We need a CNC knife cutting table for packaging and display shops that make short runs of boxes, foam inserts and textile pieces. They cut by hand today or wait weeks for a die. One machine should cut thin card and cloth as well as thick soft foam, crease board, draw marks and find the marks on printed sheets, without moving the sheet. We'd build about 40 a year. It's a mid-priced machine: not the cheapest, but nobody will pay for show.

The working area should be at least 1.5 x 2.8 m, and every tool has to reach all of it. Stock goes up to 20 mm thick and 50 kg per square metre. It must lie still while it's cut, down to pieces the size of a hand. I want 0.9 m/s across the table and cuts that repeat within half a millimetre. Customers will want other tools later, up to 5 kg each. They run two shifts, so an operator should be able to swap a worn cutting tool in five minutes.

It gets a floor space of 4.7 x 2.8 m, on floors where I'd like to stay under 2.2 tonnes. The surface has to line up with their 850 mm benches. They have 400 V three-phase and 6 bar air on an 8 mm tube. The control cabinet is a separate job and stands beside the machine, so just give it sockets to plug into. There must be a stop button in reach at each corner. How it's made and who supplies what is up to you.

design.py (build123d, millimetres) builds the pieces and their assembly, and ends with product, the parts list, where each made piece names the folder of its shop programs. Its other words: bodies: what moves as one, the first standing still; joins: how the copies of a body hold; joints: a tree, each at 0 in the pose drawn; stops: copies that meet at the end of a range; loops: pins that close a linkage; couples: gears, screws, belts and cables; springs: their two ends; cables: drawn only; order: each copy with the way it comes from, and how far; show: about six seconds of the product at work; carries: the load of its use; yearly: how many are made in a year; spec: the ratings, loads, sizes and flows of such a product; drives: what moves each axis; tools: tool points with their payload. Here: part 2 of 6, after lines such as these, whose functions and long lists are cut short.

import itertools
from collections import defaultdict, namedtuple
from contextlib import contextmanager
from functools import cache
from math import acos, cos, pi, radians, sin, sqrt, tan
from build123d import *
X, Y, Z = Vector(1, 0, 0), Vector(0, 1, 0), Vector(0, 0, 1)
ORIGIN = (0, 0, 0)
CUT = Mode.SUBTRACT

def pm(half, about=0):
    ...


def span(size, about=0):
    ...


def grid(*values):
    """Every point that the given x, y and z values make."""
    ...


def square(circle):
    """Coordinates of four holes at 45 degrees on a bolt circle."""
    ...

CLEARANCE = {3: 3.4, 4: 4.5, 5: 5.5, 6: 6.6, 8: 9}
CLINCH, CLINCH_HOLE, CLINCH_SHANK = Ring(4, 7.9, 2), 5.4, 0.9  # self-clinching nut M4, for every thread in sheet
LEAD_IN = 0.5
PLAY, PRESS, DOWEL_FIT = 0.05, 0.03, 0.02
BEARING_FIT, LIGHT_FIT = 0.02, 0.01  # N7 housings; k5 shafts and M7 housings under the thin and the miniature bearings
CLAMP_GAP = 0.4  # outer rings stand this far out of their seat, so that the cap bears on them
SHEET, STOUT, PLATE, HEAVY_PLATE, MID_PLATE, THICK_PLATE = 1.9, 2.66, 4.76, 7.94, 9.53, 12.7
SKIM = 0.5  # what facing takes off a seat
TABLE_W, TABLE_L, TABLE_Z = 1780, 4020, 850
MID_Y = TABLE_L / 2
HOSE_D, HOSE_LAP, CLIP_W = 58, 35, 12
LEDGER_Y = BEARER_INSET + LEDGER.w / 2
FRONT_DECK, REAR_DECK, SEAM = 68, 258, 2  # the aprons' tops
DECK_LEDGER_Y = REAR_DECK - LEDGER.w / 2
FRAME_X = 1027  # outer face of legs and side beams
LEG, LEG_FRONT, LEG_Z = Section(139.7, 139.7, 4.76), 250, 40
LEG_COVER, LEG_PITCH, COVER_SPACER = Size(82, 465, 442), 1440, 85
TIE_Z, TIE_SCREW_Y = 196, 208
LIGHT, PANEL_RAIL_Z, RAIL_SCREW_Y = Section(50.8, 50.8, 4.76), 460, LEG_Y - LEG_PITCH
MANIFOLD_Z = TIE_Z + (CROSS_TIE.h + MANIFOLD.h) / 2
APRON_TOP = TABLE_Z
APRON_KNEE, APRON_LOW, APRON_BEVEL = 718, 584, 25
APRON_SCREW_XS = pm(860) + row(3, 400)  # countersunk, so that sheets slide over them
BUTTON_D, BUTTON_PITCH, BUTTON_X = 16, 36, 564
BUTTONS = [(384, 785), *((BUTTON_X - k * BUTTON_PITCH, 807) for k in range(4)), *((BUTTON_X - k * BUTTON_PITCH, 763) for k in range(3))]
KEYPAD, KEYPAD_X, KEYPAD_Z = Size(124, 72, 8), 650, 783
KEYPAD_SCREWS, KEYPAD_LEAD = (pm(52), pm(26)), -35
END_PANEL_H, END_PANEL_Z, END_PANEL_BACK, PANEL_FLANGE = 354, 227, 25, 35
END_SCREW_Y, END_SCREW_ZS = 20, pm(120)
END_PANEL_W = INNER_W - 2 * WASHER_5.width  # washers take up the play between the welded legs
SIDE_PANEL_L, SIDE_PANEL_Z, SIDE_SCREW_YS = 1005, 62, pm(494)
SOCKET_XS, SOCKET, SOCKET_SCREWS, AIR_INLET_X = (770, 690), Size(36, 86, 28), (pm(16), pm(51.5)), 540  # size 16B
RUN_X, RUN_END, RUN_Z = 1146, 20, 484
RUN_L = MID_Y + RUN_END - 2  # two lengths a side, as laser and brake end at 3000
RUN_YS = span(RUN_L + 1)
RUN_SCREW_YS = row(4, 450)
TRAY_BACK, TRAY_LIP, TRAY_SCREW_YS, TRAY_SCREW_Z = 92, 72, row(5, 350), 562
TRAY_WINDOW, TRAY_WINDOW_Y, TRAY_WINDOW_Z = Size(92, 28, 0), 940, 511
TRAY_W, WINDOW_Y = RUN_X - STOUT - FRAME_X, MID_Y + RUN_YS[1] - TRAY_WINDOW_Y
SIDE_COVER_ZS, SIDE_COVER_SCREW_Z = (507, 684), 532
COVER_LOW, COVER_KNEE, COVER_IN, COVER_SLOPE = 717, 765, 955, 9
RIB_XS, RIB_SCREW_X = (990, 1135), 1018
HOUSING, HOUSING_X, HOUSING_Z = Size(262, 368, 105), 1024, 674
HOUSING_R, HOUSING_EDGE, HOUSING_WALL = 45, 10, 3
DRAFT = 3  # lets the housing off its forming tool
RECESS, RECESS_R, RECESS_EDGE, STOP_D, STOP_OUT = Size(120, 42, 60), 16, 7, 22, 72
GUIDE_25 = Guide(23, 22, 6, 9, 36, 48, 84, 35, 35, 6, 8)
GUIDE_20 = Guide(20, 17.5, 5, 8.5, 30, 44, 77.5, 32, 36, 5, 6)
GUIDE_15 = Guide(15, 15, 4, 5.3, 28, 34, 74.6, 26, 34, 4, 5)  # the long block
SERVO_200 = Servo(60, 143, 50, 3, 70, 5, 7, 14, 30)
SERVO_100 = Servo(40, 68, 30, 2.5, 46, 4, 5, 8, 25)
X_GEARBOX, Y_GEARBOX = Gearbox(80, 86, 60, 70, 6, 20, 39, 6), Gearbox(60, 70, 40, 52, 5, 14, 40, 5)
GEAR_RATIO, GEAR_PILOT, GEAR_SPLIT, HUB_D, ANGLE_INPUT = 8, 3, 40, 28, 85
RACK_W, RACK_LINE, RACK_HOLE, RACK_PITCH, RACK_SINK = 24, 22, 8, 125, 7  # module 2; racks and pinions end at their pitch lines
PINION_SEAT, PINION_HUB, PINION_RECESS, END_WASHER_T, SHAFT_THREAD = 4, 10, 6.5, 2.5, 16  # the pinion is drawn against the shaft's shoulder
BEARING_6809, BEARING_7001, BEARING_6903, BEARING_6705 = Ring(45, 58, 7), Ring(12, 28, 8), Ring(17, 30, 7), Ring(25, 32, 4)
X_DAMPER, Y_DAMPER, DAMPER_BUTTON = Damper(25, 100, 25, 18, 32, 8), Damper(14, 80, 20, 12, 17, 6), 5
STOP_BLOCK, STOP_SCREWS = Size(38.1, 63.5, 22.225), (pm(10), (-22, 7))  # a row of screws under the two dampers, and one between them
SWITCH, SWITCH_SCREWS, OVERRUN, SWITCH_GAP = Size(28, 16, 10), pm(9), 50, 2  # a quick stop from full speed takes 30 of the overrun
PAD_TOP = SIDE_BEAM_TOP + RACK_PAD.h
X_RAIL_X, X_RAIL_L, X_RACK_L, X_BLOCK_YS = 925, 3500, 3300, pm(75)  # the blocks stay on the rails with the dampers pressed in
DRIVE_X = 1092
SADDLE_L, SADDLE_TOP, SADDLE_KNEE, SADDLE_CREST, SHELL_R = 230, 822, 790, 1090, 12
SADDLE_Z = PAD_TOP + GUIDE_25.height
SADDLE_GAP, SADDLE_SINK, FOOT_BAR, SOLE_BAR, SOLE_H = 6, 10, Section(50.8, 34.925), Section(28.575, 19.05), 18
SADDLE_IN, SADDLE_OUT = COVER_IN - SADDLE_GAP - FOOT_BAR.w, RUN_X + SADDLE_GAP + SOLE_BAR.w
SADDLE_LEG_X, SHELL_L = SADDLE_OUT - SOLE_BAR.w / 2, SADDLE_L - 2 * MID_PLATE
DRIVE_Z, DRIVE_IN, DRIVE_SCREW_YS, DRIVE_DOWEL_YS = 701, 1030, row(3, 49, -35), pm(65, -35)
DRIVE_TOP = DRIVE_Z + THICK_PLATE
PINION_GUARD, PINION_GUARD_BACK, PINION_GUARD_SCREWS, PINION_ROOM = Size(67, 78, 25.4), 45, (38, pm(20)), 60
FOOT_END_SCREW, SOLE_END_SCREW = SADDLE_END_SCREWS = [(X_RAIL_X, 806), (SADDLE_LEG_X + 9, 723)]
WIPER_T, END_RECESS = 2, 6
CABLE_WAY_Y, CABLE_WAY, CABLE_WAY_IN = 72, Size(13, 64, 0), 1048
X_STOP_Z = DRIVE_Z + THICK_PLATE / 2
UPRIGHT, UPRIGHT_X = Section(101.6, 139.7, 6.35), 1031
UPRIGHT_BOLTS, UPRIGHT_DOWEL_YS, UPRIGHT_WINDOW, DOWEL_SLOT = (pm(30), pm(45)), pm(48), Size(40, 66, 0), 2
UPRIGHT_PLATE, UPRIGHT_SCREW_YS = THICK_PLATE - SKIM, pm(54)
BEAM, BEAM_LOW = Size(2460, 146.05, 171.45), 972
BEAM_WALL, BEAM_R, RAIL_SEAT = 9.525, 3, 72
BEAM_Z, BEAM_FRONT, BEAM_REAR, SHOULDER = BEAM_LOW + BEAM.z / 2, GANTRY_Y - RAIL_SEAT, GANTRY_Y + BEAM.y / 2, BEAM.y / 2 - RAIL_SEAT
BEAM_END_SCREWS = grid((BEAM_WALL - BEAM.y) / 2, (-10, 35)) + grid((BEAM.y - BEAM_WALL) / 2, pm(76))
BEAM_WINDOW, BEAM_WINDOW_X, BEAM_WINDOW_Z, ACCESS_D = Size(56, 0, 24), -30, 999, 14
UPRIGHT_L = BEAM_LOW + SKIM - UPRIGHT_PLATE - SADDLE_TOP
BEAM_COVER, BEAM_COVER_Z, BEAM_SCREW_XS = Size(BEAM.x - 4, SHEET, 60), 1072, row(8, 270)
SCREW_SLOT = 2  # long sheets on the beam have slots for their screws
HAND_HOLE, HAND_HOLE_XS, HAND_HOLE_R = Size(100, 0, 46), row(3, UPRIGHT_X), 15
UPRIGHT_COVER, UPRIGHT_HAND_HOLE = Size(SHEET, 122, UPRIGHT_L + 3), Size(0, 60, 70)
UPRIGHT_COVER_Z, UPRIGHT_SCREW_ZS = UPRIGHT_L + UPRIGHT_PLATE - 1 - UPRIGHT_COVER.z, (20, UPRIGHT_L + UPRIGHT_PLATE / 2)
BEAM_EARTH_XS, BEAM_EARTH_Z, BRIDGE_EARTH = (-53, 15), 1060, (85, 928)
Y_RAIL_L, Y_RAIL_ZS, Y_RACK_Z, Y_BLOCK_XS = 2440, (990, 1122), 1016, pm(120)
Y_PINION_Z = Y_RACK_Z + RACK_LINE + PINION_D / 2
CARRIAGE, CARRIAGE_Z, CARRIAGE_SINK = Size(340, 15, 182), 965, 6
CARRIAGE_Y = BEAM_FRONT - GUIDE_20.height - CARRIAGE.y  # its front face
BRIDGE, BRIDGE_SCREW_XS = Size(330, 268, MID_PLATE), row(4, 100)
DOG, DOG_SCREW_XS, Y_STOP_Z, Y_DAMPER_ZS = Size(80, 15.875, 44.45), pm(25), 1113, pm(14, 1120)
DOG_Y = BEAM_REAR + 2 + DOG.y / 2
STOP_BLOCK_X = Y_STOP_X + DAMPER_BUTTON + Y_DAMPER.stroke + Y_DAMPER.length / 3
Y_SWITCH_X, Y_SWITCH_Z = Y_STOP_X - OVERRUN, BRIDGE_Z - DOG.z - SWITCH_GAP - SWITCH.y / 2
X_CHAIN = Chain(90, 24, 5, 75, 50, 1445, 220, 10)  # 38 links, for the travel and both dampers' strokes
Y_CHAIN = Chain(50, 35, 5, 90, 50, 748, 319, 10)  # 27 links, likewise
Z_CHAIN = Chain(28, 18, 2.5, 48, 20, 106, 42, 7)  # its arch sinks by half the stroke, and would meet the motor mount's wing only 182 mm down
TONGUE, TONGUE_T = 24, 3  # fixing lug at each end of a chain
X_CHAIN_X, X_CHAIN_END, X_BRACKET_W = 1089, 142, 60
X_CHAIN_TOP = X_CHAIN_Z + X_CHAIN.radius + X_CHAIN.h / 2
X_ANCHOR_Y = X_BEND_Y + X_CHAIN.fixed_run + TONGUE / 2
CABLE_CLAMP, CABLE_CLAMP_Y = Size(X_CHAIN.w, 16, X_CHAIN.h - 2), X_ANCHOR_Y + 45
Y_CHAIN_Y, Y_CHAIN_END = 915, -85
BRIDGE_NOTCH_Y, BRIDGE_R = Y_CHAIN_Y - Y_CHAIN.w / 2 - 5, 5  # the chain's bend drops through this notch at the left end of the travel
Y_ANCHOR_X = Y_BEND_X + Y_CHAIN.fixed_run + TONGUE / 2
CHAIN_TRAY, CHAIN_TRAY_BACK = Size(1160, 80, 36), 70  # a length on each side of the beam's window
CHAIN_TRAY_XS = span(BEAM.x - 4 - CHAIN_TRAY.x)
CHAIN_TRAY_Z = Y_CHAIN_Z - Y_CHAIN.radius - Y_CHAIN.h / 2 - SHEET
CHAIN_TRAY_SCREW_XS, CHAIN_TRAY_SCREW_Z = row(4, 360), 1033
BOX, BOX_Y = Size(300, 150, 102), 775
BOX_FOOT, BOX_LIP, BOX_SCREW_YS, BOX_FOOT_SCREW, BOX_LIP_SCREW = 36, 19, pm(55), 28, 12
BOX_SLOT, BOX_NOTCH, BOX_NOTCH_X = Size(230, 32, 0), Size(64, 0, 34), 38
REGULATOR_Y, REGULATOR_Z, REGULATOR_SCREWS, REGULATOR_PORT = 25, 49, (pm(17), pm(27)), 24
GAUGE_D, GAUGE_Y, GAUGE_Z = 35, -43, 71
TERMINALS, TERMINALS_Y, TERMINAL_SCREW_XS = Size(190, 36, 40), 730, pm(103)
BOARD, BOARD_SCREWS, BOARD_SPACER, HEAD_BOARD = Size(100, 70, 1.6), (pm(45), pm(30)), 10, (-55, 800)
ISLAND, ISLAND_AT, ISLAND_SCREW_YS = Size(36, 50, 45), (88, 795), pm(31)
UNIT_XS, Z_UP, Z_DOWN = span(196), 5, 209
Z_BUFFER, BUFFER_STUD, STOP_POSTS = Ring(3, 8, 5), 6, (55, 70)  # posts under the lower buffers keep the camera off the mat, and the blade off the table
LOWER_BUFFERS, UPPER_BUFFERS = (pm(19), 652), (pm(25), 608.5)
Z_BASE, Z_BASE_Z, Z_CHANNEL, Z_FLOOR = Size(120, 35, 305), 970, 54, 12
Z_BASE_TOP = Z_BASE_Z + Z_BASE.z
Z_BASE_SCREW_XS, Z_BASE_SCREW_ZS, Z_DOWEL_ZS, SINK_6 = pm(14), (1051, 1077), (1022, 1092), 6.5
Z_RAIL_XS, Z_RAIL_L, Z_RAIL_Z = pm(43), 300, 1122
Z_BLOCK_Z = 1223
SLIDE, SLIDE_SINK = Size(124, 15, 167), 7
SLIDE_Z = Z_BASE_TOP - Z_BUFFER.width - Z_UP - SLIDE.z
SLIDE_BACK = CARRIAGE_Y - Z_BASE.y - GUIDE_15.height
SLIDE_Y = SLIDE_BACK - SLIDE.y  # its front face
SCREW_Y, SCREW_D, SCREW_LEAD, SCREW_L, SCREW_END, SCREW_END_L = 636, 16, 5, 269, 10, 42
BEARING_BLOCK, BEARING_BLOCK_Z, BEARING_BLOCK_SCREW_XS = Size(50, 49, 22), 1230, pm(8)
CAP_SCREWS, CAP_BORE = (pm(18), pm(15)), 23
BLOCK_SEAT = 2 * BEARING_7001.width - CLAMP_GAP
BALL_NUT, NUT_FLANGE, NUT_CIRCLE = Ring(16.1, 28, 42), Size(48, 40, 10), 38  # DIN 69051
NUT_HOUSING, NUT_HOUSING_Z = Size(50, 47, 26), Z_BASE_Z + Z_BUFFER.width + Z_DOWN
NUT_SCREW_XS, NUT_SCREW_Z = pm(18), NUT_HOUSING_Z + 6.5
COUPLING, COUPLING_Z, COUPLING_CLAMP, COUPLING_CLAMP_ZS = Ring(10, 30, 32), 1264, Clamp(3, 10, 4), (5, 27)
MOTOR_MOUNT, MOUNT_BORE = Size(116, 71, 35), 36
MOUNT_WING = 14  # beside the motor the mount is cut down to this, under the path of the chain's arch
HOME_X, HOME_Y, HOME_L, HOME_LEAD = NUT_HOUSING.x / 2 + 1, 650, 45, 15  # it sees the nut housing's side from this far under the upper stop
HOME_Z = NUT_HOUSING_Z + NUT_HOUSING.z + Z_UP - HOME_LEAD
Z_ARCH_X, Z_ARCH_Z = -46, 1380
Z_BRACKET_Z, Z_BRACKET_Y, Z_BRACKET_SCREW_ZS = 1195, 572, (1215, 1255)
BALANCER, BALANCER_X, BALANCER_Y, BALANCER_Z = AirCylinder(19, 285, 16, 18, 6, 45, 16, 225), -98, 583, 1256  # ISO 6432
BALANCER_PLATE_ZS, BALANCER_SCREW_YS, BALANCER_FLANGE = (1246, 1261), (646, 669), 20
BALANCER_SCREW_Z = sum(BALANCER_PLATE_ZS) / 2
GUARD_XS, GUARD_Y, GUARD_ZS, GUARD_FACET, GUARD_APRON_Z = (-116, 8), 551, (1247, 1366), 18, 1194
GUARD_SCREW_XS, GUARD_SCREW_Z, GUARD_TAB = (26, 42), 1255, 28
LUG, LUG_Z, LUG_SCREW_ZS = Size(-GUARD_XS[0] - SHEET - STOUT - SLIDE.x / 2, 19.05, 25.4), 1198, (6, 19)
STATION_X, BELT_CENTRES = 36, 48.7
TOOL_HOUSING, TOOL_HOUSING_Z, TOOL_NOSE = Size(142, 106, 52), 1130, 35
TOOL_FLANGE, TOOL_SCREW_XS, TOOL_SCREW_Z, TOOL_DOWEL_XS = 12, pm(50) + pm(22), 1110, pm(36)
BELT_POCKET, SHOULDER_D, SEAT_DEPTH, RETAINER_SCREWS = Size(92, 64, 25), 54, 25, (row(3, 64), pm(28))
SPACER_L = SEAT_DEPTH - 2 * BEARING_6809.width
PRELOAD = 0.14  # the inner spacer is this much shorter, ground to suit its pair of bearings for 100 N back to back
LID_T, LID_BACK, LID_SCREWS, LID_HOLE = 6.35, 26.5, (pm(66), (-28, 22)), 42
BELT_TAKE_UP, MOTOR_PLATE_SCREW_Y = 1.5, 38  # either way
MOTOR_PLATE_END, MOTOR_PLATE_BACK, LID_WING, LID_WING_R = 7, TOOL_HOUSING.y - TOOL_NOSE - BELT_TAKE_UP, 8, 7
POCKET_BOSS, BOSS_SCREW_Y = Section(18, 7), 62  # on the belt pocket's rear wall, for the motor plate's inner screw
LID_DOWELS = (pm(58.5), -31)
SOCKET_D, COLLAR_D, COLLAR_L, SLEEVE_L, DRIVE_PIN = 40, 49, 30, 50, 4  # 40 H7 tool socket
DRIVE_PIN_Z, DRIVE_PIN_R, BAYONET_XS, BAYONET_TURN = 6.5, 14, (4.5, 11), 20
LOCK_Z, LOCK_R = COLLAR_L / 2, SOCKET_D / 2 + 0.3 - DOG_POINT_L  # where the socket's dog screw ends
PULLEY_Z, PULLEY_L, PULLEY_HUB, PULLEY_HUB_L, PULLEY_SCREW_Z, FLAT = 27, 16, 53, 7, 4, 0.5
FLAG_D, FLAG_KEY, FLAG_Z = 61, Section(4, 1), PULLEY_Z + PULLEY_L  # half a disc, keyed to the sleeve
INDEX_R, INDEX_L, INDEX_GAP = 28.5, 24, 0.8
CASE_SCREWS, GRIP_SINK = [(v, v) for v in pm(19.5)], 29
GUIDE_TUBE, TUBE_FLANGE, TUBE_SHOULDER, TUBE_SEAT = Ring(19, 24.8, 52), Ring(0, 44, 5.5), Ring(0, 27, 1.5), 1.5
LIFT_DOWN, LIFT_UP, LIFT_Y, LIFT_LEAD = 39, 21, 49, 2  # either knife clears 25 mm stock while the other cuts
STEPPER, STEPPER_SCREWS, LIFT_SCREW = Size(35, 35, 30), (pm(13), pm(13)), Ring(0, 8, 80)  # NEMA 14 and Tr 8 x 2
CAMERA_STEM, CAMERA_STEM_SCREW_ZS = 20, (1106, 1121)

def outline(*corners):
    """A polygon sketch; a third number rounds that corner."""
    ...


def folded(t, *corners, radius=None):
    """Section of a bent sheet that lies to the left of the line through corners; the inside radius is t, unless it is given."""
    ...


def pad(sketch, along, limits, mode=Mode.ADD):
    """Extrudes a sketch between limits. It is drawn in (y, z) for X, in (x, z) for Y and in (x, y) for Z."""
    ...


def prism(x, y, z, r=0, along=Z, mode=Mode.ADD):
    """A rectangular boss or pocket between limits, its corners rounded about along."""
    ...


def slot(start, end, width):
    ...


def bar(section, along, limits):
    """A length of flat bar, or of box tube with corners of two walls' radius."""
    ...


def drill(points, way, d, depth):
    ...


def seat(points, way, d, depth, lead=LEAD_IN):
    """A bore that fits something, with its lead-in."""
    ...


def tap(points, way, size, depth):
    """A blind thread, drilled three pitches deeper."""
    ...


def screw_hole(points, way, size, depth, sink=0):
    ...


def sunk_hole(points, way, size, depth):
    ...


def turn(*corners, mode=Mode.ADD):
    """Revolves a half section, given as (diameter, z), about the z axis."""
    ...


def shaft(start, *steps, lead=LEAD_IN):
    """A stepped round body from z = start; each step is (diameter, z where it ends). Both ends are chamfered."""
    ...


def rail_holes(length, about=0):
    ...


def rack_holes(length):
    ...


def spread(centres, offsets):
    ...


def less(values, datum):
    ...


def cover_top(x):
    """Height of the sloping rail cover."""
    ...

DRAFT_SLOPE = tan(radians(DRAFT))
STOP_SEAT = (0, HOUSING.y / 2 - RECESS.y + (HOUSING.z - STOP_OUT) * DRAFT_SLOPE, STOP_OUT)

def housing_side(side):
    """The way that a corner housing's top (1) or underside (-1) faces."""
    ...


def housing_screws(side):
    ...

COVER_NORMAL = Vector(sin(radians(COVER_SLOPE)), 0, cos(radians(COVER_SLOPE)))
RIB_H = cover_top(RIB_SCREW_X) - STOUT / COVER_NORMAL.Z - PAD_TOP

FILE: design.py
# ======================================================================== covers

def apron_blank(deck, screw_ys):
    knee, low = APRON_KNEE - APRON_TOP, APRON_LOW - APRON_TOP
    pad(folded(STOUT, (deck, 0), (0, 0), (0, knee), ((knee - low) * tan(radians(APRON_BEVEL)), low)), X, span(TABLE_W))
    sunk_hole(grid(APRON_SCREW_XS, screw_ys, 0), -Z, 4, STOUT)


def make_front_apron():
    with BuildPart() as apron:
        apron_blank(FRONT_DECK, LEDGER_Y)
        drill([(x, 0, z - APRON_TOP) for x, z in BUTTONS + [(KEYPAD_X + KEYPAD_LEAD, KEYPAD_Z)]], Y, BUTTON_D + 0.3, STOUT)
        screw_hole(grid(less(KEYPAD_SCREWS[0], -KEYPAD_X), 0, less(KEYPAD_SCREWS[1], APRON_TOP - KEYPAD_Z)), Y, 3, STOUT)
    return apron.part


def make_rear_apron():
    with BuildPart() as apron:
        apron_blank(REAR_DECK, (LEDGER_Y, DECK_LEDGER_Y))
    return apron.part


def end_panel_blank():
    side, top = END_PANEL_W / 2, END_PANEL_H / 2
    pad(folded(SHEET, (-side, PANEL_FLANGE), (-side, 0), (side, 0), (side, PANEL_FLANGE)), Z, pm(top - 3 * SHEET))
    pad(folded(SHEET, (PANEL_FLANGE, top), (0, top), (0, -top), (PANEL_FLANGE, -top)), X, pm(side - 3 * SHEET))
    screw_hole(grid(-side, END_SCREW_Y, END_SCREW_ZS), X, 5, END_PANEL_W)


def make_front_panel():
    with BuildPart() as panel:
        end_panel_blank()
    return panel.part


SOCKET_NUTS = grid(spread(SOCKET_XS, SOCKET_SCREWS[0]), SHEET, SOCKET_SCREWS[1])


def make_rear_panel():
    with BuildPart() as panel:
        end_panel_blank()
        with BuildSketch(Plane.XZ):
            with Locations(*grid(SOCKET_XS, 0)):
                RectangleRounded(SOCKET.x, SOCKET.y, 2)
        extrude(amount=-SHEET, mode=CUT)
        drill(SOCKET_NUTS, -Y, CLINCH_HOLE, SHEET)
        drill([(AIR_INLET_X, 0, 0)], Y, BUTTON_D + 0.3, SHEET)
        drill([(0, 0, MANIFOLD_Z - END_PANEL_Z)], Y, HOSE_D, SHEET)
    return panel.part


def make_side_panel():
    with BuildPart() as panel:
        pad(folded(SHEET, (-PANEL_FLANGE, 0), (SHEET, 0), (SHEET, LEG_Z + LEG_COVER.z - SIDE_PANEL_Z)), Y, span(SIDE_PANEL_L))
        screw_hole(grid(0, SIDE_SCREW_YS, less((TIE_Z, PANEL_RAIL_Z), SIDE_PANEL_Z)), X, 5, SHEET)
    return panel.part


LEG_COVER_SCREWS = grid(0, pm(TIE_SCREW_Y), TIE_Z - LEG_Z) + grid(0, pm(RAIL_SCREW_Y), PANEL_RAIL_Z - LEG_Z)


def make_leg_cover():
    edge, half = SHEET - LEG_COVER.x, LEG_COVER.y / 2
    with BuildPart() as cover:
        pad(folded(SHEET, (edge, -half), (SHEET, -half), (SHEET, half), (edge, half)), Z, (0, LEG_COVER.z))
        screw_hole(LEG_COVER_SCREWS, X, 5, SHEET)
    return cover.part


TRAY_LIP_NUTS = grid(TRAY_W - STOUT, RUN_SCREW_YS, SIDE_COVER_SCREW_Z - RUN_Z)
X_ANCHOR_NUTS = grid(pm(X_CHAIN.screws, X_CHAIN_X - FRAME_X), MID_Y - RUN_YS[1] - X_ANCHOR_Y, 0)
CABLE_CLAMP_NUTS = [(x, y + X_ANCHOR_Y - CABLE_CLAMP_Y, z) for x, y, z in X_ANCHOR_NUTS]


def make_side_tray():
    with BuildPart() as tray:
        pad(folded(STOUT, (0, TRAY_BACK), (0, 0), (TRAY_W, 0), (TRAY_W, TRAY_LIP)), Y, span(RUN_L))
        screw_hole(grid(0, TRAY_SCREW_YS, TRAY_SCREW_Z - RUN_Z), X, 5, STOUT)
        drill(TRAY_LIP_NUTS, X, CLINCH_HOLE, STOUT)
        drill(X_ANCHOR_NUTS + CABLE_CLAMP_NUTS, Z, CLINCH_HOLE, STOUT)
        for y in pm(TRAY_WINDOW_Y):
            prism((0, STOUT), span(TRAY_WINDOW.x, y), span(TRAY_WINDOW.y, TRAY_WINDOW_Z - RUN_Z), 8, X, CUT)
    return tray.part


def make_side_cover():
    low, high = SIDE_COVER_ZS
    with BuildPart() as cover:
        prism((0, STOUT), span(RUN_L), (0, high - low), 2, X)
        screw_hole(grid(0, RUN_SCREW_YS, SIDE_COVER_SCREW_Z - low), X, 4, STOUT)
    return cover.part


def make_rail_cover():
    """Its origin lies on the ribs, in the line of their screws."""
    z = PAD_TOP + RIB_H
    corners = [(RUN_X, COVER_LOW), (RUN_X, COVER_KNEE), (COVER_IN, cover_top(COVER_IN))]
    with BuildPart() as cover:
        pad(folded(STOUT, *((u - RIB_SCREW_X, v - z) for u, v in corners)), Y, span(RUN_L))
        sunk_hole([Y * y + COVER_NORMAL * STOUT for y in RUN_SCREW_YS], -COVER_NORMAL, 4, STOUT)
    return cover.part


def housing_form(inset, skirt=0):
    """The corner housing's outside, or the room inside it; a skirt runs on past the rim."""
    grown = 2 * (skirt * DRAFT_SLOPE - inset)
    with BuildPart() as form:
        with BuildSketch(Plane.XY.offset(-skirt)):
            Rectangle(HOUSING.x + grown, HOUSING.y + grown)
        extrude(amount=skirt + HOUSING.z - inset)
        draft(form.faces().filter_by(Axis.Z, reverse=True), Plane.XY.offset(-skirt), DRAFT)
        fillet(form.edges().filter_by(Axis.X).group_by(Axis.Z)[-1], HOUSING_R - inset)
        cheeks = form.faces().sort_by(Axis.X)
        fillet([e for f in (cheeks[0], cheeks[-1]) for e in f.edges() if e.center().Z > 1], HOUSING_EDGE - inset)
        with BuildSketch(Plane.XY.offset(HOUSING.z)), Locations((0, HOUSING.y / 2)):
            RectangleRounded(RECESS.x + 2 * inset, 2 * (RECESS.y + inset), RECESS_R + inset)
        recess = extrude(amount=-RECESS.z - inset, taper=DRAFT, mode=Mode.PRIVATE)
        skin = form.part.shell()
        add(recess.fillet(HOUSING_WALL + inset, recess.faces().sort_by(Axis.Z)[0].edges()), mode=CUT)
        rim = [e for e in form.edges() if skin.distance_to(e @ 0.5) < 0.01 and recess.distance_to(e @ 0.5) < 0.01]
        fillet(rim, RECESS_EDGE - inset)
    return form.part


def make_corner_housing():
    outside, inside = housing_form(0), housing_form(HOUSING_WALL)
    with BuildPart() as housing:
        add(outside)
        add(inside, mode=CUT)
        drill([STOP_SEAT], -housing_side(1), STOP_D + 0.5, 2 * HOUSING_WALL)  # IEC 60947-5-1, 22.5 mm
        for side in pm(1):
            screw_hole(housing_screws(side), -housing_side(side), 4, 2 * HOUSING_WALL)
    return housing.part


# ======================================================================== gantry

def on_saddle(*corners):
    """Corners of the machine's cross-section, measured from the middle of the saddle's foot."""
    return [(x - X_RAIL_X, z - SADDLE_Z, *rest) for x, z, *rest in corners]


SADDLE_ROOT, SOLE_TOP = SADDLE_IN + FOOT_BAR.w, DRIVE_TOP + SOLE_H


def over_cover(gap, low, *radius):
    """Corners from the saddle's foot out over the rail cover, gap clear of it, and down to low."""
    return [(SADDLE_ROOT, cover_top(SADDLE_ROOT) + gap), (RUN_X + gap, cover_top(RUN_X + gap) + gap, *radius), (RUN_X + gap, low)]


def saddle_back(low, *radius):
    return [(SADDLE_OUT, low), (SADDLE_OUT, SADDLE_KNEE, *radius), (SADDLE_CREST, SADDLE_TOP, *radius)]


def make_saddle_shell():
    """Shell, liner and two cheeks make a welded box, which leads the cables from the side run to the upright."""
    with BuildPart() as shell:
        pad(folded(HEAVY_PLATE, *on_saddle(*saddle_back(SOLE_TOP), (SADDLE_ROOT, SADDLE_TOP)), radius=SHELL_R), Y, span(SHELL_L))
        prism(span(UPRIGHT_WINDOW.x, UPRIGHT_X - X_RAIL_X), span(UPRIGHT_WINDOW.y), (0, SADDLE_TOP - SADDLE_Z), 8, Z, CUT)
    return shell.part


def make_saddle_liner():
    with BuildPart() as liner:
        pad(folded(SHEET, *on_saddle(*over_cover(SADDLE_GAP, SOLE_TOP))), Y, span(SHELL_L))
    return liner.part


def make_saddle_cheek():
    corners = *over_cover(SADDLE_GAP, SOLE_TOP, SHEET), *saddle_back(SOLE_TOP, SHELL_R + HEAVY_PLATE), (SADDLE_ROOT, SADDLE_TOP)
    with BuildPart() as cheek:
        pad(outline(*on_saddle(*corners)), Y, span(MID_PLATE))
    return cheek.part


def saddle_end_threads(x, z):
    for end in pm(1):
        tap([(x, end * SADDLE_L / 2, z)], Y * -end, 4, 7)


def make_saddle_foot():
    top = SADDLE_TOP - SADDLE_Z
    with BuildPart() as foot:
        prism(less((SADDLE_IN, SADDLE_ROOT), X_RAIL_X), span(SADDLE_L), (0, top))
        screw_hole(grid(span(GUIDE_25.across), spread(X_BLOCK_YS, span(GUIDE_25.along)), top), -Z, 6, top, SADDLE_SINK)
        saddle_end_threads(*on_saddle(FOOT_END_SCREW)[0])
    return foot.part


def make_saddle_sole():
    with BuildPart() as sole:
        prism(span(SOLE_BAR.w), span(SADDLE_L), (0, SOLE_H))
        prism(span(CABLE_WAY.x), span(CABLE_WAY.y, CABLE_WAY_Y), (0, SOLE_H), 5, Z, CUT)
        drill(grid(0, DRIVE_SCREW_YS, 0), Z, 8, SOLE_H)
        drill(grid(0, DRIVE_DOWEL_YS, 0), Z, 6 - DOWEL_FIT, SOLE_H)
        saddle_end_threads(SOLE_END_SCREW[0] - SADDLE_LEG_X, SOLE_END_SCREW[1] - DRIVE_TOP)
    return sole.part


def saddle_shield(gap, t):
    """The saddle seen from the front, gap clear of the rail cover."""
    corners = ((SADDLE_IN, SADDLE_Z), (SADDLE_ROOT, SADDLE_Z), *over_cover(gap, DRIVE_TOP, 5), *saddle_back(DRIVE_TOP, SHELL_R + HEAVY_PLATE), (SADDLE_IN, SADDLE_TOP, 2))
    with BuildPart() as shield:
        pad(outline(*on_saddle(*corners)), Y, span(t))
        screw_hole([(x, -t / 2, z) for x, z in on_saddle(*SADDLE_END_SCREWS)], Y, 4, t)
    return shield.part


def make_saddle_end():
    return saddle_shield(SADDLE_GAP + END_RECESS, STOUT)


def make_wiper():
    """Its lip lies on the rail cover."""
    return saddle_shield(0, WIPER_T)


def make_drive_plate():
    """Carries the X gearbox on its axis. It is dowelled to the saddle; the mesh is set at the rack, by a gauge from the rail."""
    leg = SADDLE_LEG_X - DRIVE_X
    with BuildPart() as plate:
        prism(less((DRIVE_IN, SADDLE_OUT), DRIVE_X), span(SADDLE_L), (0, THICK_PLATE))
        prism((CABLE_WAY_IN - DRIVE_X, leg + CABLE_WAY.x / 2 + 1), span(CABLE_WAY.y, CABLE_WAY_Y), (0, THICK_PLATE), 7, Z, CUT)
        seat([ORIGIN], Z, X_GEARBOX.pilot, GEAR_PILOT + 0.5)
        drill([ORIGIN], Z, X_GEARBOX.shaft + PINION_HUB + 2, THICK_PLATE)
        screw_hole(grid(square(X_GEARBOX.circle), square(X_GEARBOX.circle), THICK_PLATE), -Z, 6, THICK_PLATE, SINK_6)
        screw_hole(grid(leg, DRIVE_SCREW_YS, 0), Z, 8, THICK_PLATE)
        drill(grid(leg, DRIVE_DOWEL_YS, 0), Z, 6 + DOWEL_FIT, THICK_PLATE)
        drill(grid(*PINION_GUARD_SCREWS, 0), Z, 4, THICK_PLATE)
        drill(grid(pm(X_BRACKET_W / 3, X_CHAIN_X - DRIVE_X), SADDLE_L / 2, THICK_PLATE / 2), -Y, 5, SADDLE_L / 2 - CABLE_WAY_Y)
    return plate.part


def make_pinion_guard():
    """A horseshoe that shuts the pinion in, up to the rack's teeth."""
    with BuildPart() as guard:
        prism((PINION_GUARD_BACK - PINION_GUARD.x, PINION_GUARD_BACK), span(PINION_GUARD.y), (0, PINION_GUARD.z), 4)
        drill([ORIGIN], Z, PINION_ROOM, PINION_GUARD.z)
        screw_hole(grid(*PINION_GUARD_SCREWS, 0), Z, 4, PINION_GUARD.z)
    return guard.part


X_BRACKET_NUTS = grid(pm(X_CHAIN.screws), X_CHAIN_END - (SADDLE_L + TONGUE) / 2, X_CHAIN_TOP + STOUT - X_STOP_Z)


def make_x_chain_bracket():
    drop, reach = X_CHAIN_TOP - X_STOP_Z, X_CHAIN_END - SADDLE_L / 2
    with BuildPart() as bracket:
        pad(folded(STOUT, (0, 8), (0, drop), (reach, drop)), X, span(X_BRACKET_W))
        screw_hole(grid(pm(X_BRACKET_W / 3), 0, 0), Y, 5, STOUT)
        drill(X_BRACKET_NUTS, -Z, CLINCH_HOLE, STOUT)
    return bracket.part


def make_stop_block():
    with BuildPart() as block:
        prism(span(STOP_BLOCK.x), span(STOP_BLOCK.y), (0, STOP_BLOCK.z))
        screw_hole(grid(*STOP_SCREWS, STOP_BLOCK.z), -Z, 6, STOP_BLOCK.z, SINK_6)
        drill(grid(STOP_BLOCK.x / 2, less(Y_DAMPER_ZS, Y_STOP_Z), STOP_BLOCK.z / 2), -X, Y_DAMPER.d, STOP_BLOCK.x)  # M14 x 1.5
    return block.part


def make_upright():
    inner = -UPRIGHT.w / 2
    with BuildPart() as tube:
        bar(UPRIGHT, Z, (0, UPRIGHT_L))
        prism((inner, inner + UPRIGHT.wall), span(UPRIGHT_HAND_HOLE.y), span(UPRIGHT_HAND_HOLE.z, UPRIGHT_L / 2), HAND_HOLE_R, X, CUT)
        drill(grid(inner, UPRIGHT_SCREW_YS, UPRIGHT_SCREW_ZS[0]), X, 5, UPRIGHT.wall)
    return tube.part


def make_upright_cover():
    """Shuts the hand hole in the upright's inner face."""
    with BuildPart() as cover:
        prism((-UPRIGHT_COVER.x, 0), span(UPRIGHT_COVER.y), (0, UPRIGHT_COVER.z), 3, X)
        screw_hole(grid(0, UPRIGHT_SCREW_YS, less(UPRIGHT_SCREW_ZS, UPRIGHT_COVER_Z)), -X, 5, UPRIGHT_COVER.x)
    return cover.part


def make_upright_plate():
    with BuildPart() as plate:
        with BuildSketch():
            RectangleRounded(UPRIGHT.w, UPRIGHT.h, 2 * UPRIGHT.wall)
            RectangleRounded(UPRIGHT_WINDOW.x, UPRIGHT_WINDOW.y, 8, mode=CUT)
        extrude(amount=UPRIGHT_PLATE)
        drill(grid(*UPRIGHT_BOLTS, 0), Z, 8, UPRIGHT_PLATE)
        drill(grid(0, UPRIGHT_DOWEL_YS, 0), Z, 6 - DOWEL_FIT, UPRIGHT_PLATE)
        tap(grid(-UPRIGHT.w / 2, UPRIGHT_SCREW_YS, UPRIGHT_PLATE / 2), X, 5, 12)
    return plate.part


RAIL_SHOULDERS = (Y_RAIL_ZS[0] + GUIDE_20.w / 2 - BEAM_Z, Y_RAIL_ZS[1] - GUIDE_20.w / 2 - BEAM_Z)
COVER_SEAT = span(BEAM_COVER.z + 1, BEAM_COVER_Z - BEAM_Z)


def make_beam():
    (front, rear), (low, high) = span(BEAM.y), span(BEAM.z)
    bolts, floor = (spread(pm(UPRIGHT_X), UPRIGHT_BOLTS[0]), UPRIGHT_BOLTS[1]), (low, low + BEAM_WALL)
    with BuildPart() as beam:
        prism(span(BEAM.x), (front, rear), (low, high), BEAM_R, X)
        prism(span(BEAM.x), span(BEAM.y - 2 * BEAM_WALL), span(BEAM.z - 2 * BEAM_WALL), along=X, mode=CUT)
        for limits in (*zip((low, high), RAIL_SHOULDERS), COVER_SEAT):
            prism(span(BEAM.x), (front, -RAIL_SEAT), limits, along=X, mode=CUT)
        drill(grid(rail_holes(Y_RAIL_L), front, less(Y_RAIL_ZS, BEAM_Z)), Y, GUIDE_20.screw, BEAM_WALL)
        drill(grid(rack_holes(Y_RAIL_L), front, Y_RACK_Z + RACK_HOLE - BEAM_Z), Y, 6, BEAM_WALL)
        for x in HAND_HOLE_XS:
            prism(span(HAND_HOLE.x, x), (front, front + BEAM_WALL), span(HAND_HOLE.z, BEAM_COVER_Z - BEAM_Z), HAND_HOLE_R, Y, CUT)
        drill(grid(BEAM_SCREW_XS, front, 0), Y, 3, BEAM_WALL)
        screw_hole(grid(*bolts, low), Z, 8, BEAM_WALL)
        drill(grid(*bolts, high), -Z, ACCESS_D, BEAM_WALL)
        drill(grid(-UPRIGHT_X, UPRIGHT_DOWEL_YS, low), Z, 6.1, BEAM_WALL)
        for y in UPRIGHT_DOWEL_YS:
            pad(slot(*grid(span(DOWEL_SLOT, UPRIGHT_X), y), 6.1), Z, floor, CUT)  # takes up the error of the rails' gauge
        for x in pm(UPRIGHT_X):
            prism(span(UPRIGHT.w + 2 * DOWEL_SLOT, x), pm(BEAM.y), (low, low + SKIM), mode=CUT)
            prism(span(UPRIGHT_WINDOW.x, x), span(UPRIGHT_WINDOW.y), floor, 8, Z, CUT)
        prism(span(BEAM_WINDOW.x, BEAM_WINDOW_X), (rear - BEAM_WALL, rear), span(BEAM_WINDOW.z, BEAM_WINDOW_Z - BEAM_Z), 8, Y, CUT)
        drill(grid(spread(CHAIN_TRAY_XS, CHAIN_TRAY_SCREW_XS), rear, CHAIN_TRAY_SCREW_Z - BEAM_Z), -Y, 5, BEAM_WALL)
        drill(grid(spread(pm(STOP_BLOCK_X), STOP_SCREWS[0]), rear, less(STOP_SCREWS[1], BEAM_Z - Y_STOP_Z)), -Y, 6, BEAM_WALL)
        drill(grid(spread(pm(Y_SWITCH_X), SWITCH_SCREWS), rear, Y_SWITCH_Z - BEAM_Z), -Y, 3, BEAM_WALL)
        drill(grid(BEAM_EARTH_XS, rear, BEAM_EARTH_Z - BEAM_Z), -Y, 6, BEAM_WALL)
        for end in pm(1):
            tap([(end * BEAM.x / 2, y, z) for y, z in BEAM_END_SCREWS], X * -end, 4, 10)
    return beam.part


def make_beam_cover():
    """Lies on the beam's front, between the rack and the upper rail, and shuts the hand holes."""
    with BuildPart() as cover:
        prism(span(BEAM_COVER.x), (-BEAM_COVER.y, 0), span(BEAM_COVER.z), 3, Y)
        for x in BEAM_SCREW_XS:
            pad(slot(*grid(span(SCREW_SLOT, x), BEAM_Z - BEAM_COVER_Z), CLEARANCE[3]), Y, (-BEAM_COVER.y, 0), CUT)
    return cover.part

def make_beam_end():
    (front, rear), (low, high) = span(BEAM.y), span(BEAM.z)
    nose, back, tail, step = front - 11, rear + 1, rear + CHAIN_TRAY.y, CHAIN_TRAY_Z + CHAIN_TRAY.z - BEAM_Z
    with BuildPart() as cap:
        pad(outline((nose, low, 3), (tail, low, 3), (tail, step, 3), (back, step, 3), (back, high, 3), (nose, high, 3)), X, span(STOUT))
        screw_hole([(-STOUT / 2, y, z) for y, z in BEAM_END_SCREWS], X, 4, STOUT)
    return cap.part


Y_ANCHOR_NUTS = grid(Y_ANCHOR_X - CHAIN_TRAY_XS[0], pm(Y_CHAIN.screws, Y_CHAIN_Y - BEAM_REAR), 0)


def make_chain_tray():
    """The left length carries the Y chain, the right one the far limit switch's lead."""
    with BuildPart() as tray:
        pad(folded(SHEET, (0, CHAIN_TRAY_BACK), (0, 0), (CHAIN_TRAY.y, 0), (CHAIN_TRAY.y, CHAIN_TRAY.z)), X, span(CHAIN_TRAY.x))
        for x in CHAIN_TRAY_SCREW_XS:
            pad(slot(*grid(span(SCREW_SLOT, x), CHAIN_TRAY_SCREW_Z - CHAIN_TRAY_Z), CLEARANCE[5]), Y, (0, SHEET), CUT)
        drill(Y_ANCHOR_NUTS, Z, CLINCH_HOLE, SHEET)
    return tray.part


# ======================================================================== carriage

Y_BLOCK_SCREWS = spread(Y_BLOCK_XS, span(GUIDE_20.along)), spread(Y_RAIL_ZS, span(GUIDE_20.across))


def make_carriage():
    t, axis = CARRIAGE.y, Y_PINION_Z - CARRIAGE_Z
    with BuildPart() as plate:
        prism(span(CARRIAGE.x), (0, t), (0, CARRIAGE.z), 3, Y)
        screw_hole(grid(Y_BLOCK_SCREWS[0], 0, less(Y_BLOCK_SCREWS[1], CARRIAGE_Z)), Y, 5, t, CARRIAGE_SINK)
        seat([(0, 0, axis)], Y, Y_GEARBOX.pilot, t)
        screw_hole(grid(square(Y_GEARBOX.circle), t, less(square(Y_GEARBOX.circle), -axis)), -Y, 5, t, CARRIAGE_SINK)
        drill(grid(spread(UNIT_XS, Z_BASE_SCREW_XS), 0, less(Z_BASE_SCREW_ZS, CARRIAGE_Z)), Y, 6, t)
        drill(grid(UNIT_XS, 0, less(Z_DOWEL_ZS, CARRIAGE_Z)), Y, 4 - DOWEL_FIT, t)
        tap(grid(BRIDGE_SCREW_XS, t / 2, CARRIAGE.z), -Z, 5, 13)
    return plate.part


def make_bridge():
    """Reaches over the beam from the carriage, and carries the head box and the Y chain's end."""
    def tapped(size, xs, ys):
        drill([(x, y - CARRIAGE_Y, 0) for x, y in grid(xs, ys)], Z, size, BRIDGE.z)

    (left, right), notch = span(BRIDGE.x), BRIDGE_NOTCH_Y - CARRIAGE_Y
    corners = ((left, 0), (right, 0), (right, BRIDGE.y), (Y_CHAIN_END, BRIDGE.y), (Y_CHAIN_END, notch), (left, notch))
    with BuildPart() as plate:
        pad(outline(*((x, y, BRIDGE_R) for x, y in corners)), Z, (0, BRIDGE.z))
        screw_hole(grid(BRIDGE_SCREW_XS, CARRIAGE.y / 2, 0), Z, 5, BRIDGE.z)
        screw_hole(grid(DOG_SCREW_XS, DOG_Y - CARRIAGE_Y, 0), Z, 6, BRIDGE.z)
        tapped(4, pm(BOX.x / 2 - BOX_FOOT_SCREW), less(BOX_SCREW_YS, -BOX_Y))
        tapped(4, Y_CHAIN_END + TONGUE / 2, pm(Y_CHAIN.screws, Y_CHAIN_Y))
        tapped(4, TERMINAL_SCREW_XS, TERMINALS_Y)
        tapped(6, *BRIDGE_EARTH)
        tapped(4, ISLAND_AT[0], less(ISLAND_SCREW_YS, -ISLAND_AT[1]))
        tapped(3, less(BOARD_SCREWS[0], -HEAD_BOARD[0]), less(BOARD_SCREWS[1], -HEAD_BOARD[1]))
    return plate.part


def make_stop_dog():
    with BuildPart() as dog:
        prism(span(DOG.x), span(DOG.y), (-DOG.z, 0))
        tap(grid(DOG_SCREW_XS, 0, 0), -Z, 6, 13)
    return dog.part


BOX_LIP_NUTS = grid(BOX_LIP_SCREW, BOX_SCREW_YS, BOX.z - 2 * SHEET)
REGULATOR_NUTS = grid(SHEET, less(REGULATOR_SCREWS[0], -REGULATOR_Y), less(REGULATOR_SCREWS[1], -REGULATOR_Z))


def make_box_wall():
    top = BOX.z - SHEET
    with BuildPart() as wall:
        pad(folded(SHEET, (BOX_LIP, top), (0, top), (0, 0), (BOX_FOOT, 0)), Y, pm(BOX.y / 2 - 2 * SHEET))
        screw_hole(grid(BOX_FOOT_SCREW, BOX_SCREW_YS, 0), Z, 4, SHEET)
        drill(BOX_LIP_NUTS, Z, CLINCH_HOLE, SHEET)
    return wall.part


def make_regulator_wall():
    blank = make_box_wall()
    with BuildPart() as wall:
        add(blank)
        drill([(0, REGULATOR_Y, REGULATOR_Z)], X, REGULATOR_PORT + 1, SHEET)
        drill([(0, GAUGE_Y, GAUGE_Z)], X, BUTTON_D + 0.3, SHEET)
        drill(REGULATOR_NUTS, -X, CLINCH_HOLE, SHEET)
    return wall.part


def make_box_hood():
    front, rear = span(BOX.y)
    with BuildPart() as hood:
        pad(folded(SHEET, (rear, 1), (rear, BOX.z), (front, BOX.z), (front, 1)), X, span(BOX.x))
        prism(span(BOX_SLOT.x), span(BOX_SLOT.y, TERMINALS_Y - BOX_Y), (BOX.z - SHEET, BOX.z), 8, Z, CUT)
        prism(span(BOX_NOTCH.x, BOX_NOTCH_X), (rear - SHEET, rear), pm(BOX_NOTCH.z), 8, Y, CUT)
        screw_hole(grid(pm(BOX.x / 2 - BOX_LIP_SCREW), BOX_SCREW_YS, BOX.z), -Z, 4, SHEET)
    return hood.part


# ======================================================================== Z unit

def make_z_base():
    front, top = -Z_BASE.y, Z_BASE.z
    with BuildPart() as base:
        prism(span(Z_BASE.x), (front, 0), (0, top))
        prism(span(Z_CHANNEL), (front, -Z_FLOOR), (0, top), mode=CUT)
        tap(grid(Z_RAIL_XS, front, rail_holes(Z_RAIL_L, Z_RAIL_Z - Z_BASE_Z)), Y, GUIDE_15.screw, 12)
        screw_hole(grid(Z_BASE_SCREW_XS, -Z_FLOOR, less(Z_BASE_SCREW_ZS, Z_BASE_Z)), Y, 6, Z_FLOOR, SINK_6)
        drill(grid(0, 0, less(Z_DOWEL_ZS, Z_BASE_Z)), -Y, 4.1, Z_FLOOR)
        screw_hole(grid(BEARING_BLOCK_SCREW_XS, 0, BEARING_BLOCK_Z + BEARING_BLOCK.z / 2 - Z_BASE_Z), -Y, 6, Z_FLOOR, SINK_6)
        tap(grid(Z_RAIL_XS, front / 2, top), -Z, 6, 14)
        tap(grid(Z_RAIL_XS, front / 2, 0), Z, 6, 14)
        drill([(-Z_BASE.x / 2, HOME_Y - CARRIAGE_Y, HOME_Z - Z_BASE_Z)], X, 8, Z_BASE.x)  # M8 x 1 for the home switch, on either side
        tap(grid(pm(Z_CHAIN.screws, Z_ARCH_X), 0, Z_ARCH_Z - Z_CHAIN.fixed_run - TONGUE / 2 - Z_BASE_Z), -Y, 4, 7)
        tap(grid(-Z_BASE.x / 2, less(BALANCER_SCREW_YS, CARRIAGE_Y), BALANCER_SCREW_Z - Z_BASE_Z), X, 5, 12)
    return base.part


def make_z_end_stop():
    with BuildPart() as plate:
        prism(span(Z_BASE.x), (SLIDE_BACK + 3 - CARRIAGE_Y, -1), (-PLATE, 0), 3)
        screw_hole(grid(Z_RAIL_XS, -Z_BASE.y / 2, 0), -Z, 6, PLATE)
        drill([(0, SCREW_Y - CARRIAGE_Y, 0)], -Z, BALL_NUT.d + 2, PLATE)
        drill(grid(LOWER_BUFFERS[0], LOWER_BUFFERS[1] - CARRIAGE_Y, 0), -Z, Z_BUFFER.bore, PLATE)
    return plate.part


def make_bearing_block():
    back, top = CARRIAGE_Y - Z_FLOOR - SCREW_Y, BEARING_BLOCK.z
    with BuildPart() as block:
        prism(span(BEARING_BLOCK.x), (back - BEARING_BLOCK.y, back), (0, top), 2)
        seat([(0, 0, top)], -Z, BEARING_7001.d - BEARING_FIT, BLOCK_SEAT)
        drill([ORIGIN], Z, CAP_BORE, top)
        tap(grid(*CAP_SCREWS, top), -Z, 4, 10)
        tap(grid(BEARING_BLOCK_SCREW_XS, back, top / 2), -Y, 6, 8.5)
    return block.part


def make_bearing_cap():
    with BuildPart() as cap:
        prism(span(BEARING_BLOCK.x), pm(CAP_SCREWS[1][1] + 7), (0, PLATE), 3)
        drill([ORIGIN], Z, CAP_BORE, PLATE)
        screw_hole(grid(*CAP_SCREWS, 0), Z, 4, PLATE)
    return cap.part


def make_motor_mount():
    """A tower as wide as the motor, on two low wings; the Z chain sinks past the tower."""
    back, top = CARRIAGE_Y - SCREW_Y, MOTOR_MOUNT.z
    front = back - MOTOR_MOUNT.y
    with BuildPart() as mount:
        prism(span(MOTOR_MOUNT.x), (front, back), (0, MOUNT_WING), 2)
        prism(span(SERVO_200.flange), (front, back), (0, top))
        seat([(0, 0, top)], -Z, SERVO_200.pilot, SERVO_200.pilot_h + 0.5)
        drill([ORIGIN], Z, MOUNT_BORE, top)
        tap(grid(square(SERVO_200.circle), square(SERVO_200.circle), top), -Z, 5, 11)
        screw_hole(grid(Z_RAIL_XS, back - Z_BASE.y / 2, MOUNT_WING), -Z, 6, MOUNT_WING, SINK_6)
        drill([(COUPLING_CLAMP.offset, front, COUPLING_Z + COUPLING_CLAMP_ZS[1] - Z_BASE_TOP)], Y, 9, -front)  # key to the coupling
        tap(grid(UPPER_BUFFERS[0], UPPER_BUFFERS[1] - SCREW_Y, 0), Z, Z_BUFFER.bore, BUFFER_STUD + 1)
    return mount.part


def make_nut_housing():
    front, top = SLIDE_BACK - SCREW_Y, NUT_HOUSING.z
    with BuildPart() as housing:
        prism(span(NUT_HOUSING.x), (front, front + NUT_HOUSING.y), (0, top), 2)
        seat([(0, 0, top)], -Z, BALL_NUT.d, top)
        tap(grid(square(NUT_CIRCLE), square(NUT_CIRCLE), top), -Z, 5, 12)
        tap(grid(NUT_SCREW_XS, front, NUT_SCREW_Z - NUT_HOUSING_Z), Y, 6, 14)
    return housing.part


Z_BLOCK_SCREWS = spread(Z_RAIL_XS, span(GUIDE_15.across)), span(GUIDE_15.along, Z_BLOCK_Z)


def make_slide():
    t = SLIDE.y
    with BuildPart() as slide:
        prism(span(SLIDE.x), (0, t), (0, SLIDE.z), 3, Y)
        screw_hole(grid(Z_BLOCK_SCREWS[0], 0, less(Z_BLOCK_SCREWS[1], SLIDE_Z)), Y, 4, t, SLIDE_SINK)
        screw_hole(grid(NUT_SCREW_XS, 0, NUT_SCREW_Z - SLIDE_Z), Y, 6, t, SINK_6)
        drill(grid(TOOL_SCREW_XS, 0, TOOL_SCREW_Z - SLIDE_Z), Y, 6, t)
        drill(grid(TOOL_DOWEL_XS, 0, TOOL_SCREW_Z - SLIDE_Z), Y, 5 - DOWEL_FIT, t)
        drill(grid(GUARD_SCREW_XS, 0, GUARD_SCREW_Z - SLIDE_Z), Y, 4, t)
        tap(grid(-SLIDE.x / 2, t / 2, less(Z_BRACKET_SCREW_ZS, SLIDE_Z)), X, 4, 9)
    return slide.part


Z_BRACKET_H, Z_BRACKET_X = Z_ARCH_Z - Z_CHAIN.moving_run - Z_BRACKET_Z, Z_ARCH_X + SLIDE.x / 2
Z_BRACKET_NUTS = grid(pm(Z_CHAIN.screws, Z_BRACKET_X), STOUT, Z_BRACKET_H - TONGUE / 2)


def make_z_chain_bracket():
    """Stands on the slide's left edge; its flange takes the moving end of the Z chain."""
    top, step = Z_BRACKET_H, SLIDE_Z + SLIDE.z - Z_BRACKET_Z
    front, neck = Z_BRACKET_Y - SLIDE_Y, -2 * STOUT
    with BuildPart() as bracket:
        pad(outline((front, 0, 2), (SLIDE.y, 0, 2), (SLIDE.y, step, 2), (neck, step, 2), (neck, top), (front, top)), X, (-STOUT, 0))
        pad(folded(STOUT, (Z_BRACKET_X + Z_CHAIN.w / 2, STOUT), (-STOUT, STOUT), (-STOUT, front)), Z, (top - TONGUE, top))
        screw_hole(grid(0, SLIDE.y / 2, less(Z_BRACKET_SCREW_ZS, Z_BRACKET_Z)), -X, 4, STOUT)
        screw_hole(grid(0, BALANCER_Y - SLIDE_Y, less(LUG_SCREW_ZS, Z_BRACKET_Z - LUG_Z)), -X, 4, STOUT)
        drill(Z_BRACKET_NUTS, -Y, CLINCH_HOLE, STOUT)
    return bracket.part


def make_balancer_plate():
    """Reaches forward from the Z base's side; its origin lies on the cylinder's shoulder."""
    face, (near, far), (low, top) = -Z_BASE.x / 2 - BALANCER_X, less((CARRIAGE_Y - Z_BASE.y, CARRIAGE_Y), BALANCER_Y), less(BALANCER_PLATE_ZS, BALANCER_Z)
    arm, back = 14, face - BALANCER_FLANGE
    with BuildPart() as plate:
        pad(outline((-arm, -arm, 8), (arm, -arm, 8), (face, near), (face, far), (back, far), (back, near - 4, 8), (-arm, arm, 8)), Z, (low, top))
        drill([(0, 0, top)], -Z, BALANCER.nose + 0.5, top - low)
        drill([(0, 0, top)], -Z, BALANCER.d + 1, top)
        screw_hole(grid(back, less(BALANCER_SCREW_YS, BALANCER_Y), BALANCER_SCREW_Z - BALANCER_Z), X, 5, BALANCER_FLANGE)
    return plate.part


def make_rod_lug():
    """Takes the balancer's rod, and carries the far side of the motor guard."""
    with BuildPart() as lug:
        prism((-LUG.x, 0), span(LUG.y), (0, LUG.z))
        tap(grid(0, 0, LUG_SCREW_ZS), -X, 4, 9)
        tap(grid(-LUG.x, 0, LUG_SCREW_ZS), X, 4, 8)
        tap([(BALANCER_X + SLIDE.x / 2 + STOUT, 0, LUG.z)], -Z, BALANCER.rod, 15)
    return lug.part


def make_motor_guard():
    """Keeps fingers off the hot C servo, the chain's end and the balancer's rod; its front runs down behind the knife."""
    (left, right), front, height = GUARD_XS, GUARD_Y - SLIDE_Y, GUARD_ZS[1] - GUARD_ZS[0]
    with BuildPart() as guard:
        pad(folded(SHEET, (left, 0), (left, front + GUARD_FACET), (left + GUARD_FACET, front), (right - GUARD_FACET, front),
                   (right, front + GUARD_FACET), (right, -SHEET), (GUARD_SCREW_XS[1] + 8, -SHEET)), Z, (0, height))
        prism((right - 2 * SHEET, SLIDE.x), (-4 * SHEET, SHEET), (GUARD_TAB, height), mode=CUT)
        prism((left, left + SHEET), span(LUG.y, BALANCER_Y - SLIDE_Y), (LUG_Z - GUARD_ZS[0], LUG.z), 3, X)
        prism(span(right - left - 2 * (GUARD_FACET + 2 * SHEET), (left + right) / 2), (front, front + SHEET), (GUARD_APRON_Z - GUARD_ZS[0], GUARD_TAB), 3, Y)
        screw_hole(grid(GUARD_SCREW_XS, 0, GUARD_SCREW_Z - GUARD_ZS[0]), -Y, 4, SHEET)
        screw_hole(grid(left, BALANCER_Y - SLIDE_Y, less(LUG_SCREW_ZS, GUARD_ZS[0] - LUG_Z)), X, 4, SHEET)
    return guard.part


# ======================================================================== tool holders

def make_tool_housing():
    back, top = TOOL_HOUSING.y - TOOL_NOSE, TOOL_HOUSING.z
    face, floor, wall = back - TOOL_FLANGE, top - BELT_POCKET.z, 4
    side = TOOL_HOUSING.x / 2 - wall
    half = [(side, wall - TOOL_NOSE, 30), (side, 5, 30), (BELT_POCKET.x / 2, BELT_POCKET.y, 15),
            (POCKET_BOSS.w / 2 + POCKET_BOSS.h, BELT_POCKET.y, 10), (POCKET_BOSS.w / 2, BELT_POCKET.y - POCKET_BOSS.h, 5)]
    with BuildPart() as housing:
        prism(span(TOOL_HOUSING.x), (-TOOL_NOSE, back), (SLIDE_Z - TOOL_HOUSING_Z, top), 3)
        prism(span(TOOL_HOUSING.x), (-TOOL_NOSE, face), (SLIDE_Z - TOOL_HOUSING_Z, CLAMP_GAP), mode=CUT)
        pad(outline(*half, *((-x, y, r) for x, y, r in reversed(half))), Z, (floor, top), CUT)
        drill(grid(pm(STATION_X), 0, 0), Z, SHOULDER_D, floor)
        seat(grid(pm(STATION_X), 0, CLAMP_GAP), Z, BEARING_6809.d, SEAT_DEPTH - CLAMP_GAP)  # H7: the outer rings slide in, and the retainer clamps them
        tap(grid(*RETAINER_SCREWS, CLAMP_GAP), Z, 4, 9)
        tap(grid(LID_SCREWS[0], (*LID_SCREWS[1], MOTOR_PLATE_SCREW_Y), top) + [(0, BOSS_SCREW_Y, top)], -Z, 4, 12)
        drill(grid(*LID_DOWELS, top), -Z, 3 - DOWEL_FIT, 7)
        drill(grid(*LID_DOWELS, top), -Z, 2.8, 9)
        screw_hole(grid(TOOL_SCREW_XS, face, TOOL_SCREW_Z - TOOL_HOUSING_Z), Y, 6, TOOL_FLANGE)
        drill(grid(TOOL_DOWEL_XS, face, TOOL_SCREW_Z - TOOL_HOUSING_Z), Y, 5.1, TOOL_FLANGE)
        drill(grid(0, face, less(CAMERA_STEM_SCREW_ZS, TOOL_HOUSING_Z)), Y, 4, TOOL_FLANGE)
        drill(grid(pm(STATION_X), -TOOL_NOSE, PULLEY_Z + PULLEY_SCREW_Z), Y, 4.5, 2 * wall)  # key to the pulley's set screw
    return housing.part


def make_bearing_retainer():
    with BuildPart() as plate:
        prism(span(TOOL_HOUSING.x), pm(TOOL_NOSE), (-STOUT, 0), 3)
        drill(grid(pm(STATION_X), 0, 0), -Z, SHOULDER_D, STOUT)
        screw_hole(grid(*RETAINER_SCREWS, 0), -Z, 4, STOUT)
    return plate.part


def make_outer_spacer():
    with BuildPart() as ring:
        shaft(0, (BEARING_6809.d - 4 * PLAY, SPACER_L), lead=0.3)
        drill([ORIGIN], Z, SHOULDER_D, SPACER_L)
    return ring.part


def make_inner_spacer():
    with BuildPart() as ring:
        shaft(0, (COLLAR_D, SPACER_L - PRELOAD), lead=0.3)
        drill([ORIGIN], Z, BEARING_6809.bore + 4 * PLAY, SPACER_L)
    return ring.part


def lid_screws(side):
    return grid(*LID_SCREWS, 0) + [(side * LID_SCREWS[0][1], MOTOR_PLATE_SCREW_Y, 0)]


def lid_blank(side):
    """Its wing reaches back beside the motor plate, on the left (-1) or the right (1)."""
    edge, wing = side * TOOL_HOUSING.x / 2, side * LID_WING
    corners = [(-edge, -TOOL_NOSE, 3), (edge, -TOOL_NOSE, 3), (edge, MOTOR_PLATE_BACK, 3), (wing, MOTOR_PLATE_BACK, 3), (wing, LID_BACK, LID_WING_R), (-edge, LID_BACK, 3)]
    pad(outline(*corners[::side]), Z, (0, LID_T))
    drill([(-STATION_X, 0, 0)], Z, LID_HOLE, LID_T)
    drill(grid(*LID_DOWELS, 0), Z, 3 + DOWEL_FIT, LID_T)
    drill([(STATION_X, -INDEX_R, 0)], Z, 5, LID_T)  # M5 x 0.5 for the index switch
    screw_hole(lid_screws(side), Z, 4, LID_T)


def make_housing_lid():
    with BuildPart() as lid:
        lid_blank(-1)
    return lid.part


def make_knife_lid():
    """Lets both knives through, seats the electric one, and carries the air knife's lift motor on its wing."""
    with BuildPart() as lid:
        lid_blank(1)
        seat([(-STATION_X, 0, LID_T)], -Z, TUBE_FLANGE.d + 1, LID_T)
        drill([(STATION_X, 0, 0)], Z, LID_HOLE, LID_T)
        drill([(x - STATION_X, y, 0) for x, y in CASE_SCREWS], Z, 4, LID_T)
        drill(grid(less(STEPPER_SCREWS[0], -STATION_X), less(STEPPER_SCREWS[1], -LIFT_Y), 0), Z, 3, LID_T)
    return lid.part


def make_motor_plate():
    """Lies behind the lid, and slides back with the C servo to tension the belt; the left unit takes it turned over."""
    edge, front = -TOOL_HOUSING.x / 2, LID_BACK + BELT_TAKE_UP
    with BuildPart() as plate:
        pad(outline((edge, front, 3), (MOTOR_PLATE_END, front, LID_WING_R), (MOTOR_PLATE_END, MOTOR_PLATE_BACK, 3), (edge, MOTOR_PLATE_BACK, 3)), Z, (0, LID_T))
        drill([(-STATION_X, BELT_CENTRES, 0)], Z, SERVO_100.pilot + 0.3, LID_T)
        drill(grid(less(square(SERVO_100.circle), STATION_X), less(square(SERVO_100.circle), -BELT_CENTRES), 0), Z, 4, LID_T)
        for x, y in ((LID_SCREWS[0][0], MOTOR_PLATE_SCREW_Y), (0, BOSS_SCREW_Y)):
            pad(slot(*grid(x, pm(BELT_TAKE_UP, y)), CLEARANCE[4]), Z, (0, LID_T), CUT)
    return plate.part


def make_sleeve():
    d = BEARING_6809.bore
    with BuildPart() as sleeve:
        turn((0, -COLLAR_L), (COLLAR_D - 2 * LEAD_IN, -COLLAR_L), (COLLAR_D, LEAD_IN - COLLAR_L), (COLLAR_D, 0), (d + LIGHT_FIT, 0), (d + LIGHT_FIT, SEAT_DEPTH - 2),
             (d, SEAT_DEPTH), (d, SLEEVE_L - LEAD_IN), (d - 2 * LEAD_IN, SLEEVE_L), (0, SLEEVE_L))  # a taper leads the bearings onto their seat
        seat([(0, 0, -COLLAR_L)], Z, SOCKET_D, COLLAR_L + SLEEVE_L)
        prism(span(d), (-d / 2, FLAT - d / 2), span(PULLEY_HUB_L, PULLEY_Z + PULLEY_SCREW_Z), mode=CUT)
        prism(span(FLAG_KEY.w + 0.1), (-d / 2, FLAG_KEY.h + 0.2 - d / 2), (FLAG_Z - 2, SLEEVE_L + 3), 2, Y, CUT)
        pad(slot((0, DRIVE_PIN_Z - COLLAR_L), (BAYONET_XS[0] + 2, DRIVE_PIN_Z - COLLAR_L), DRIVE_PIN + 0.1), Y, (-COLLAR_D, 0), CUT)  # a tool hangs in this bayonet
        prism(BAYONET_XS, (-COLLAR_D, 0), (-COLLAR_L - 3, DRIVE_PIN_Z + (DRIVE_PIN + 0.1) / 2 - COLLAR_L), 2, Y, CUT)
        drill([(0, -COLLAR_D / 2, LOCK_Z - COLLAR_L)], Y, 4, COLLAR_D / 2)
    return sleeve.part
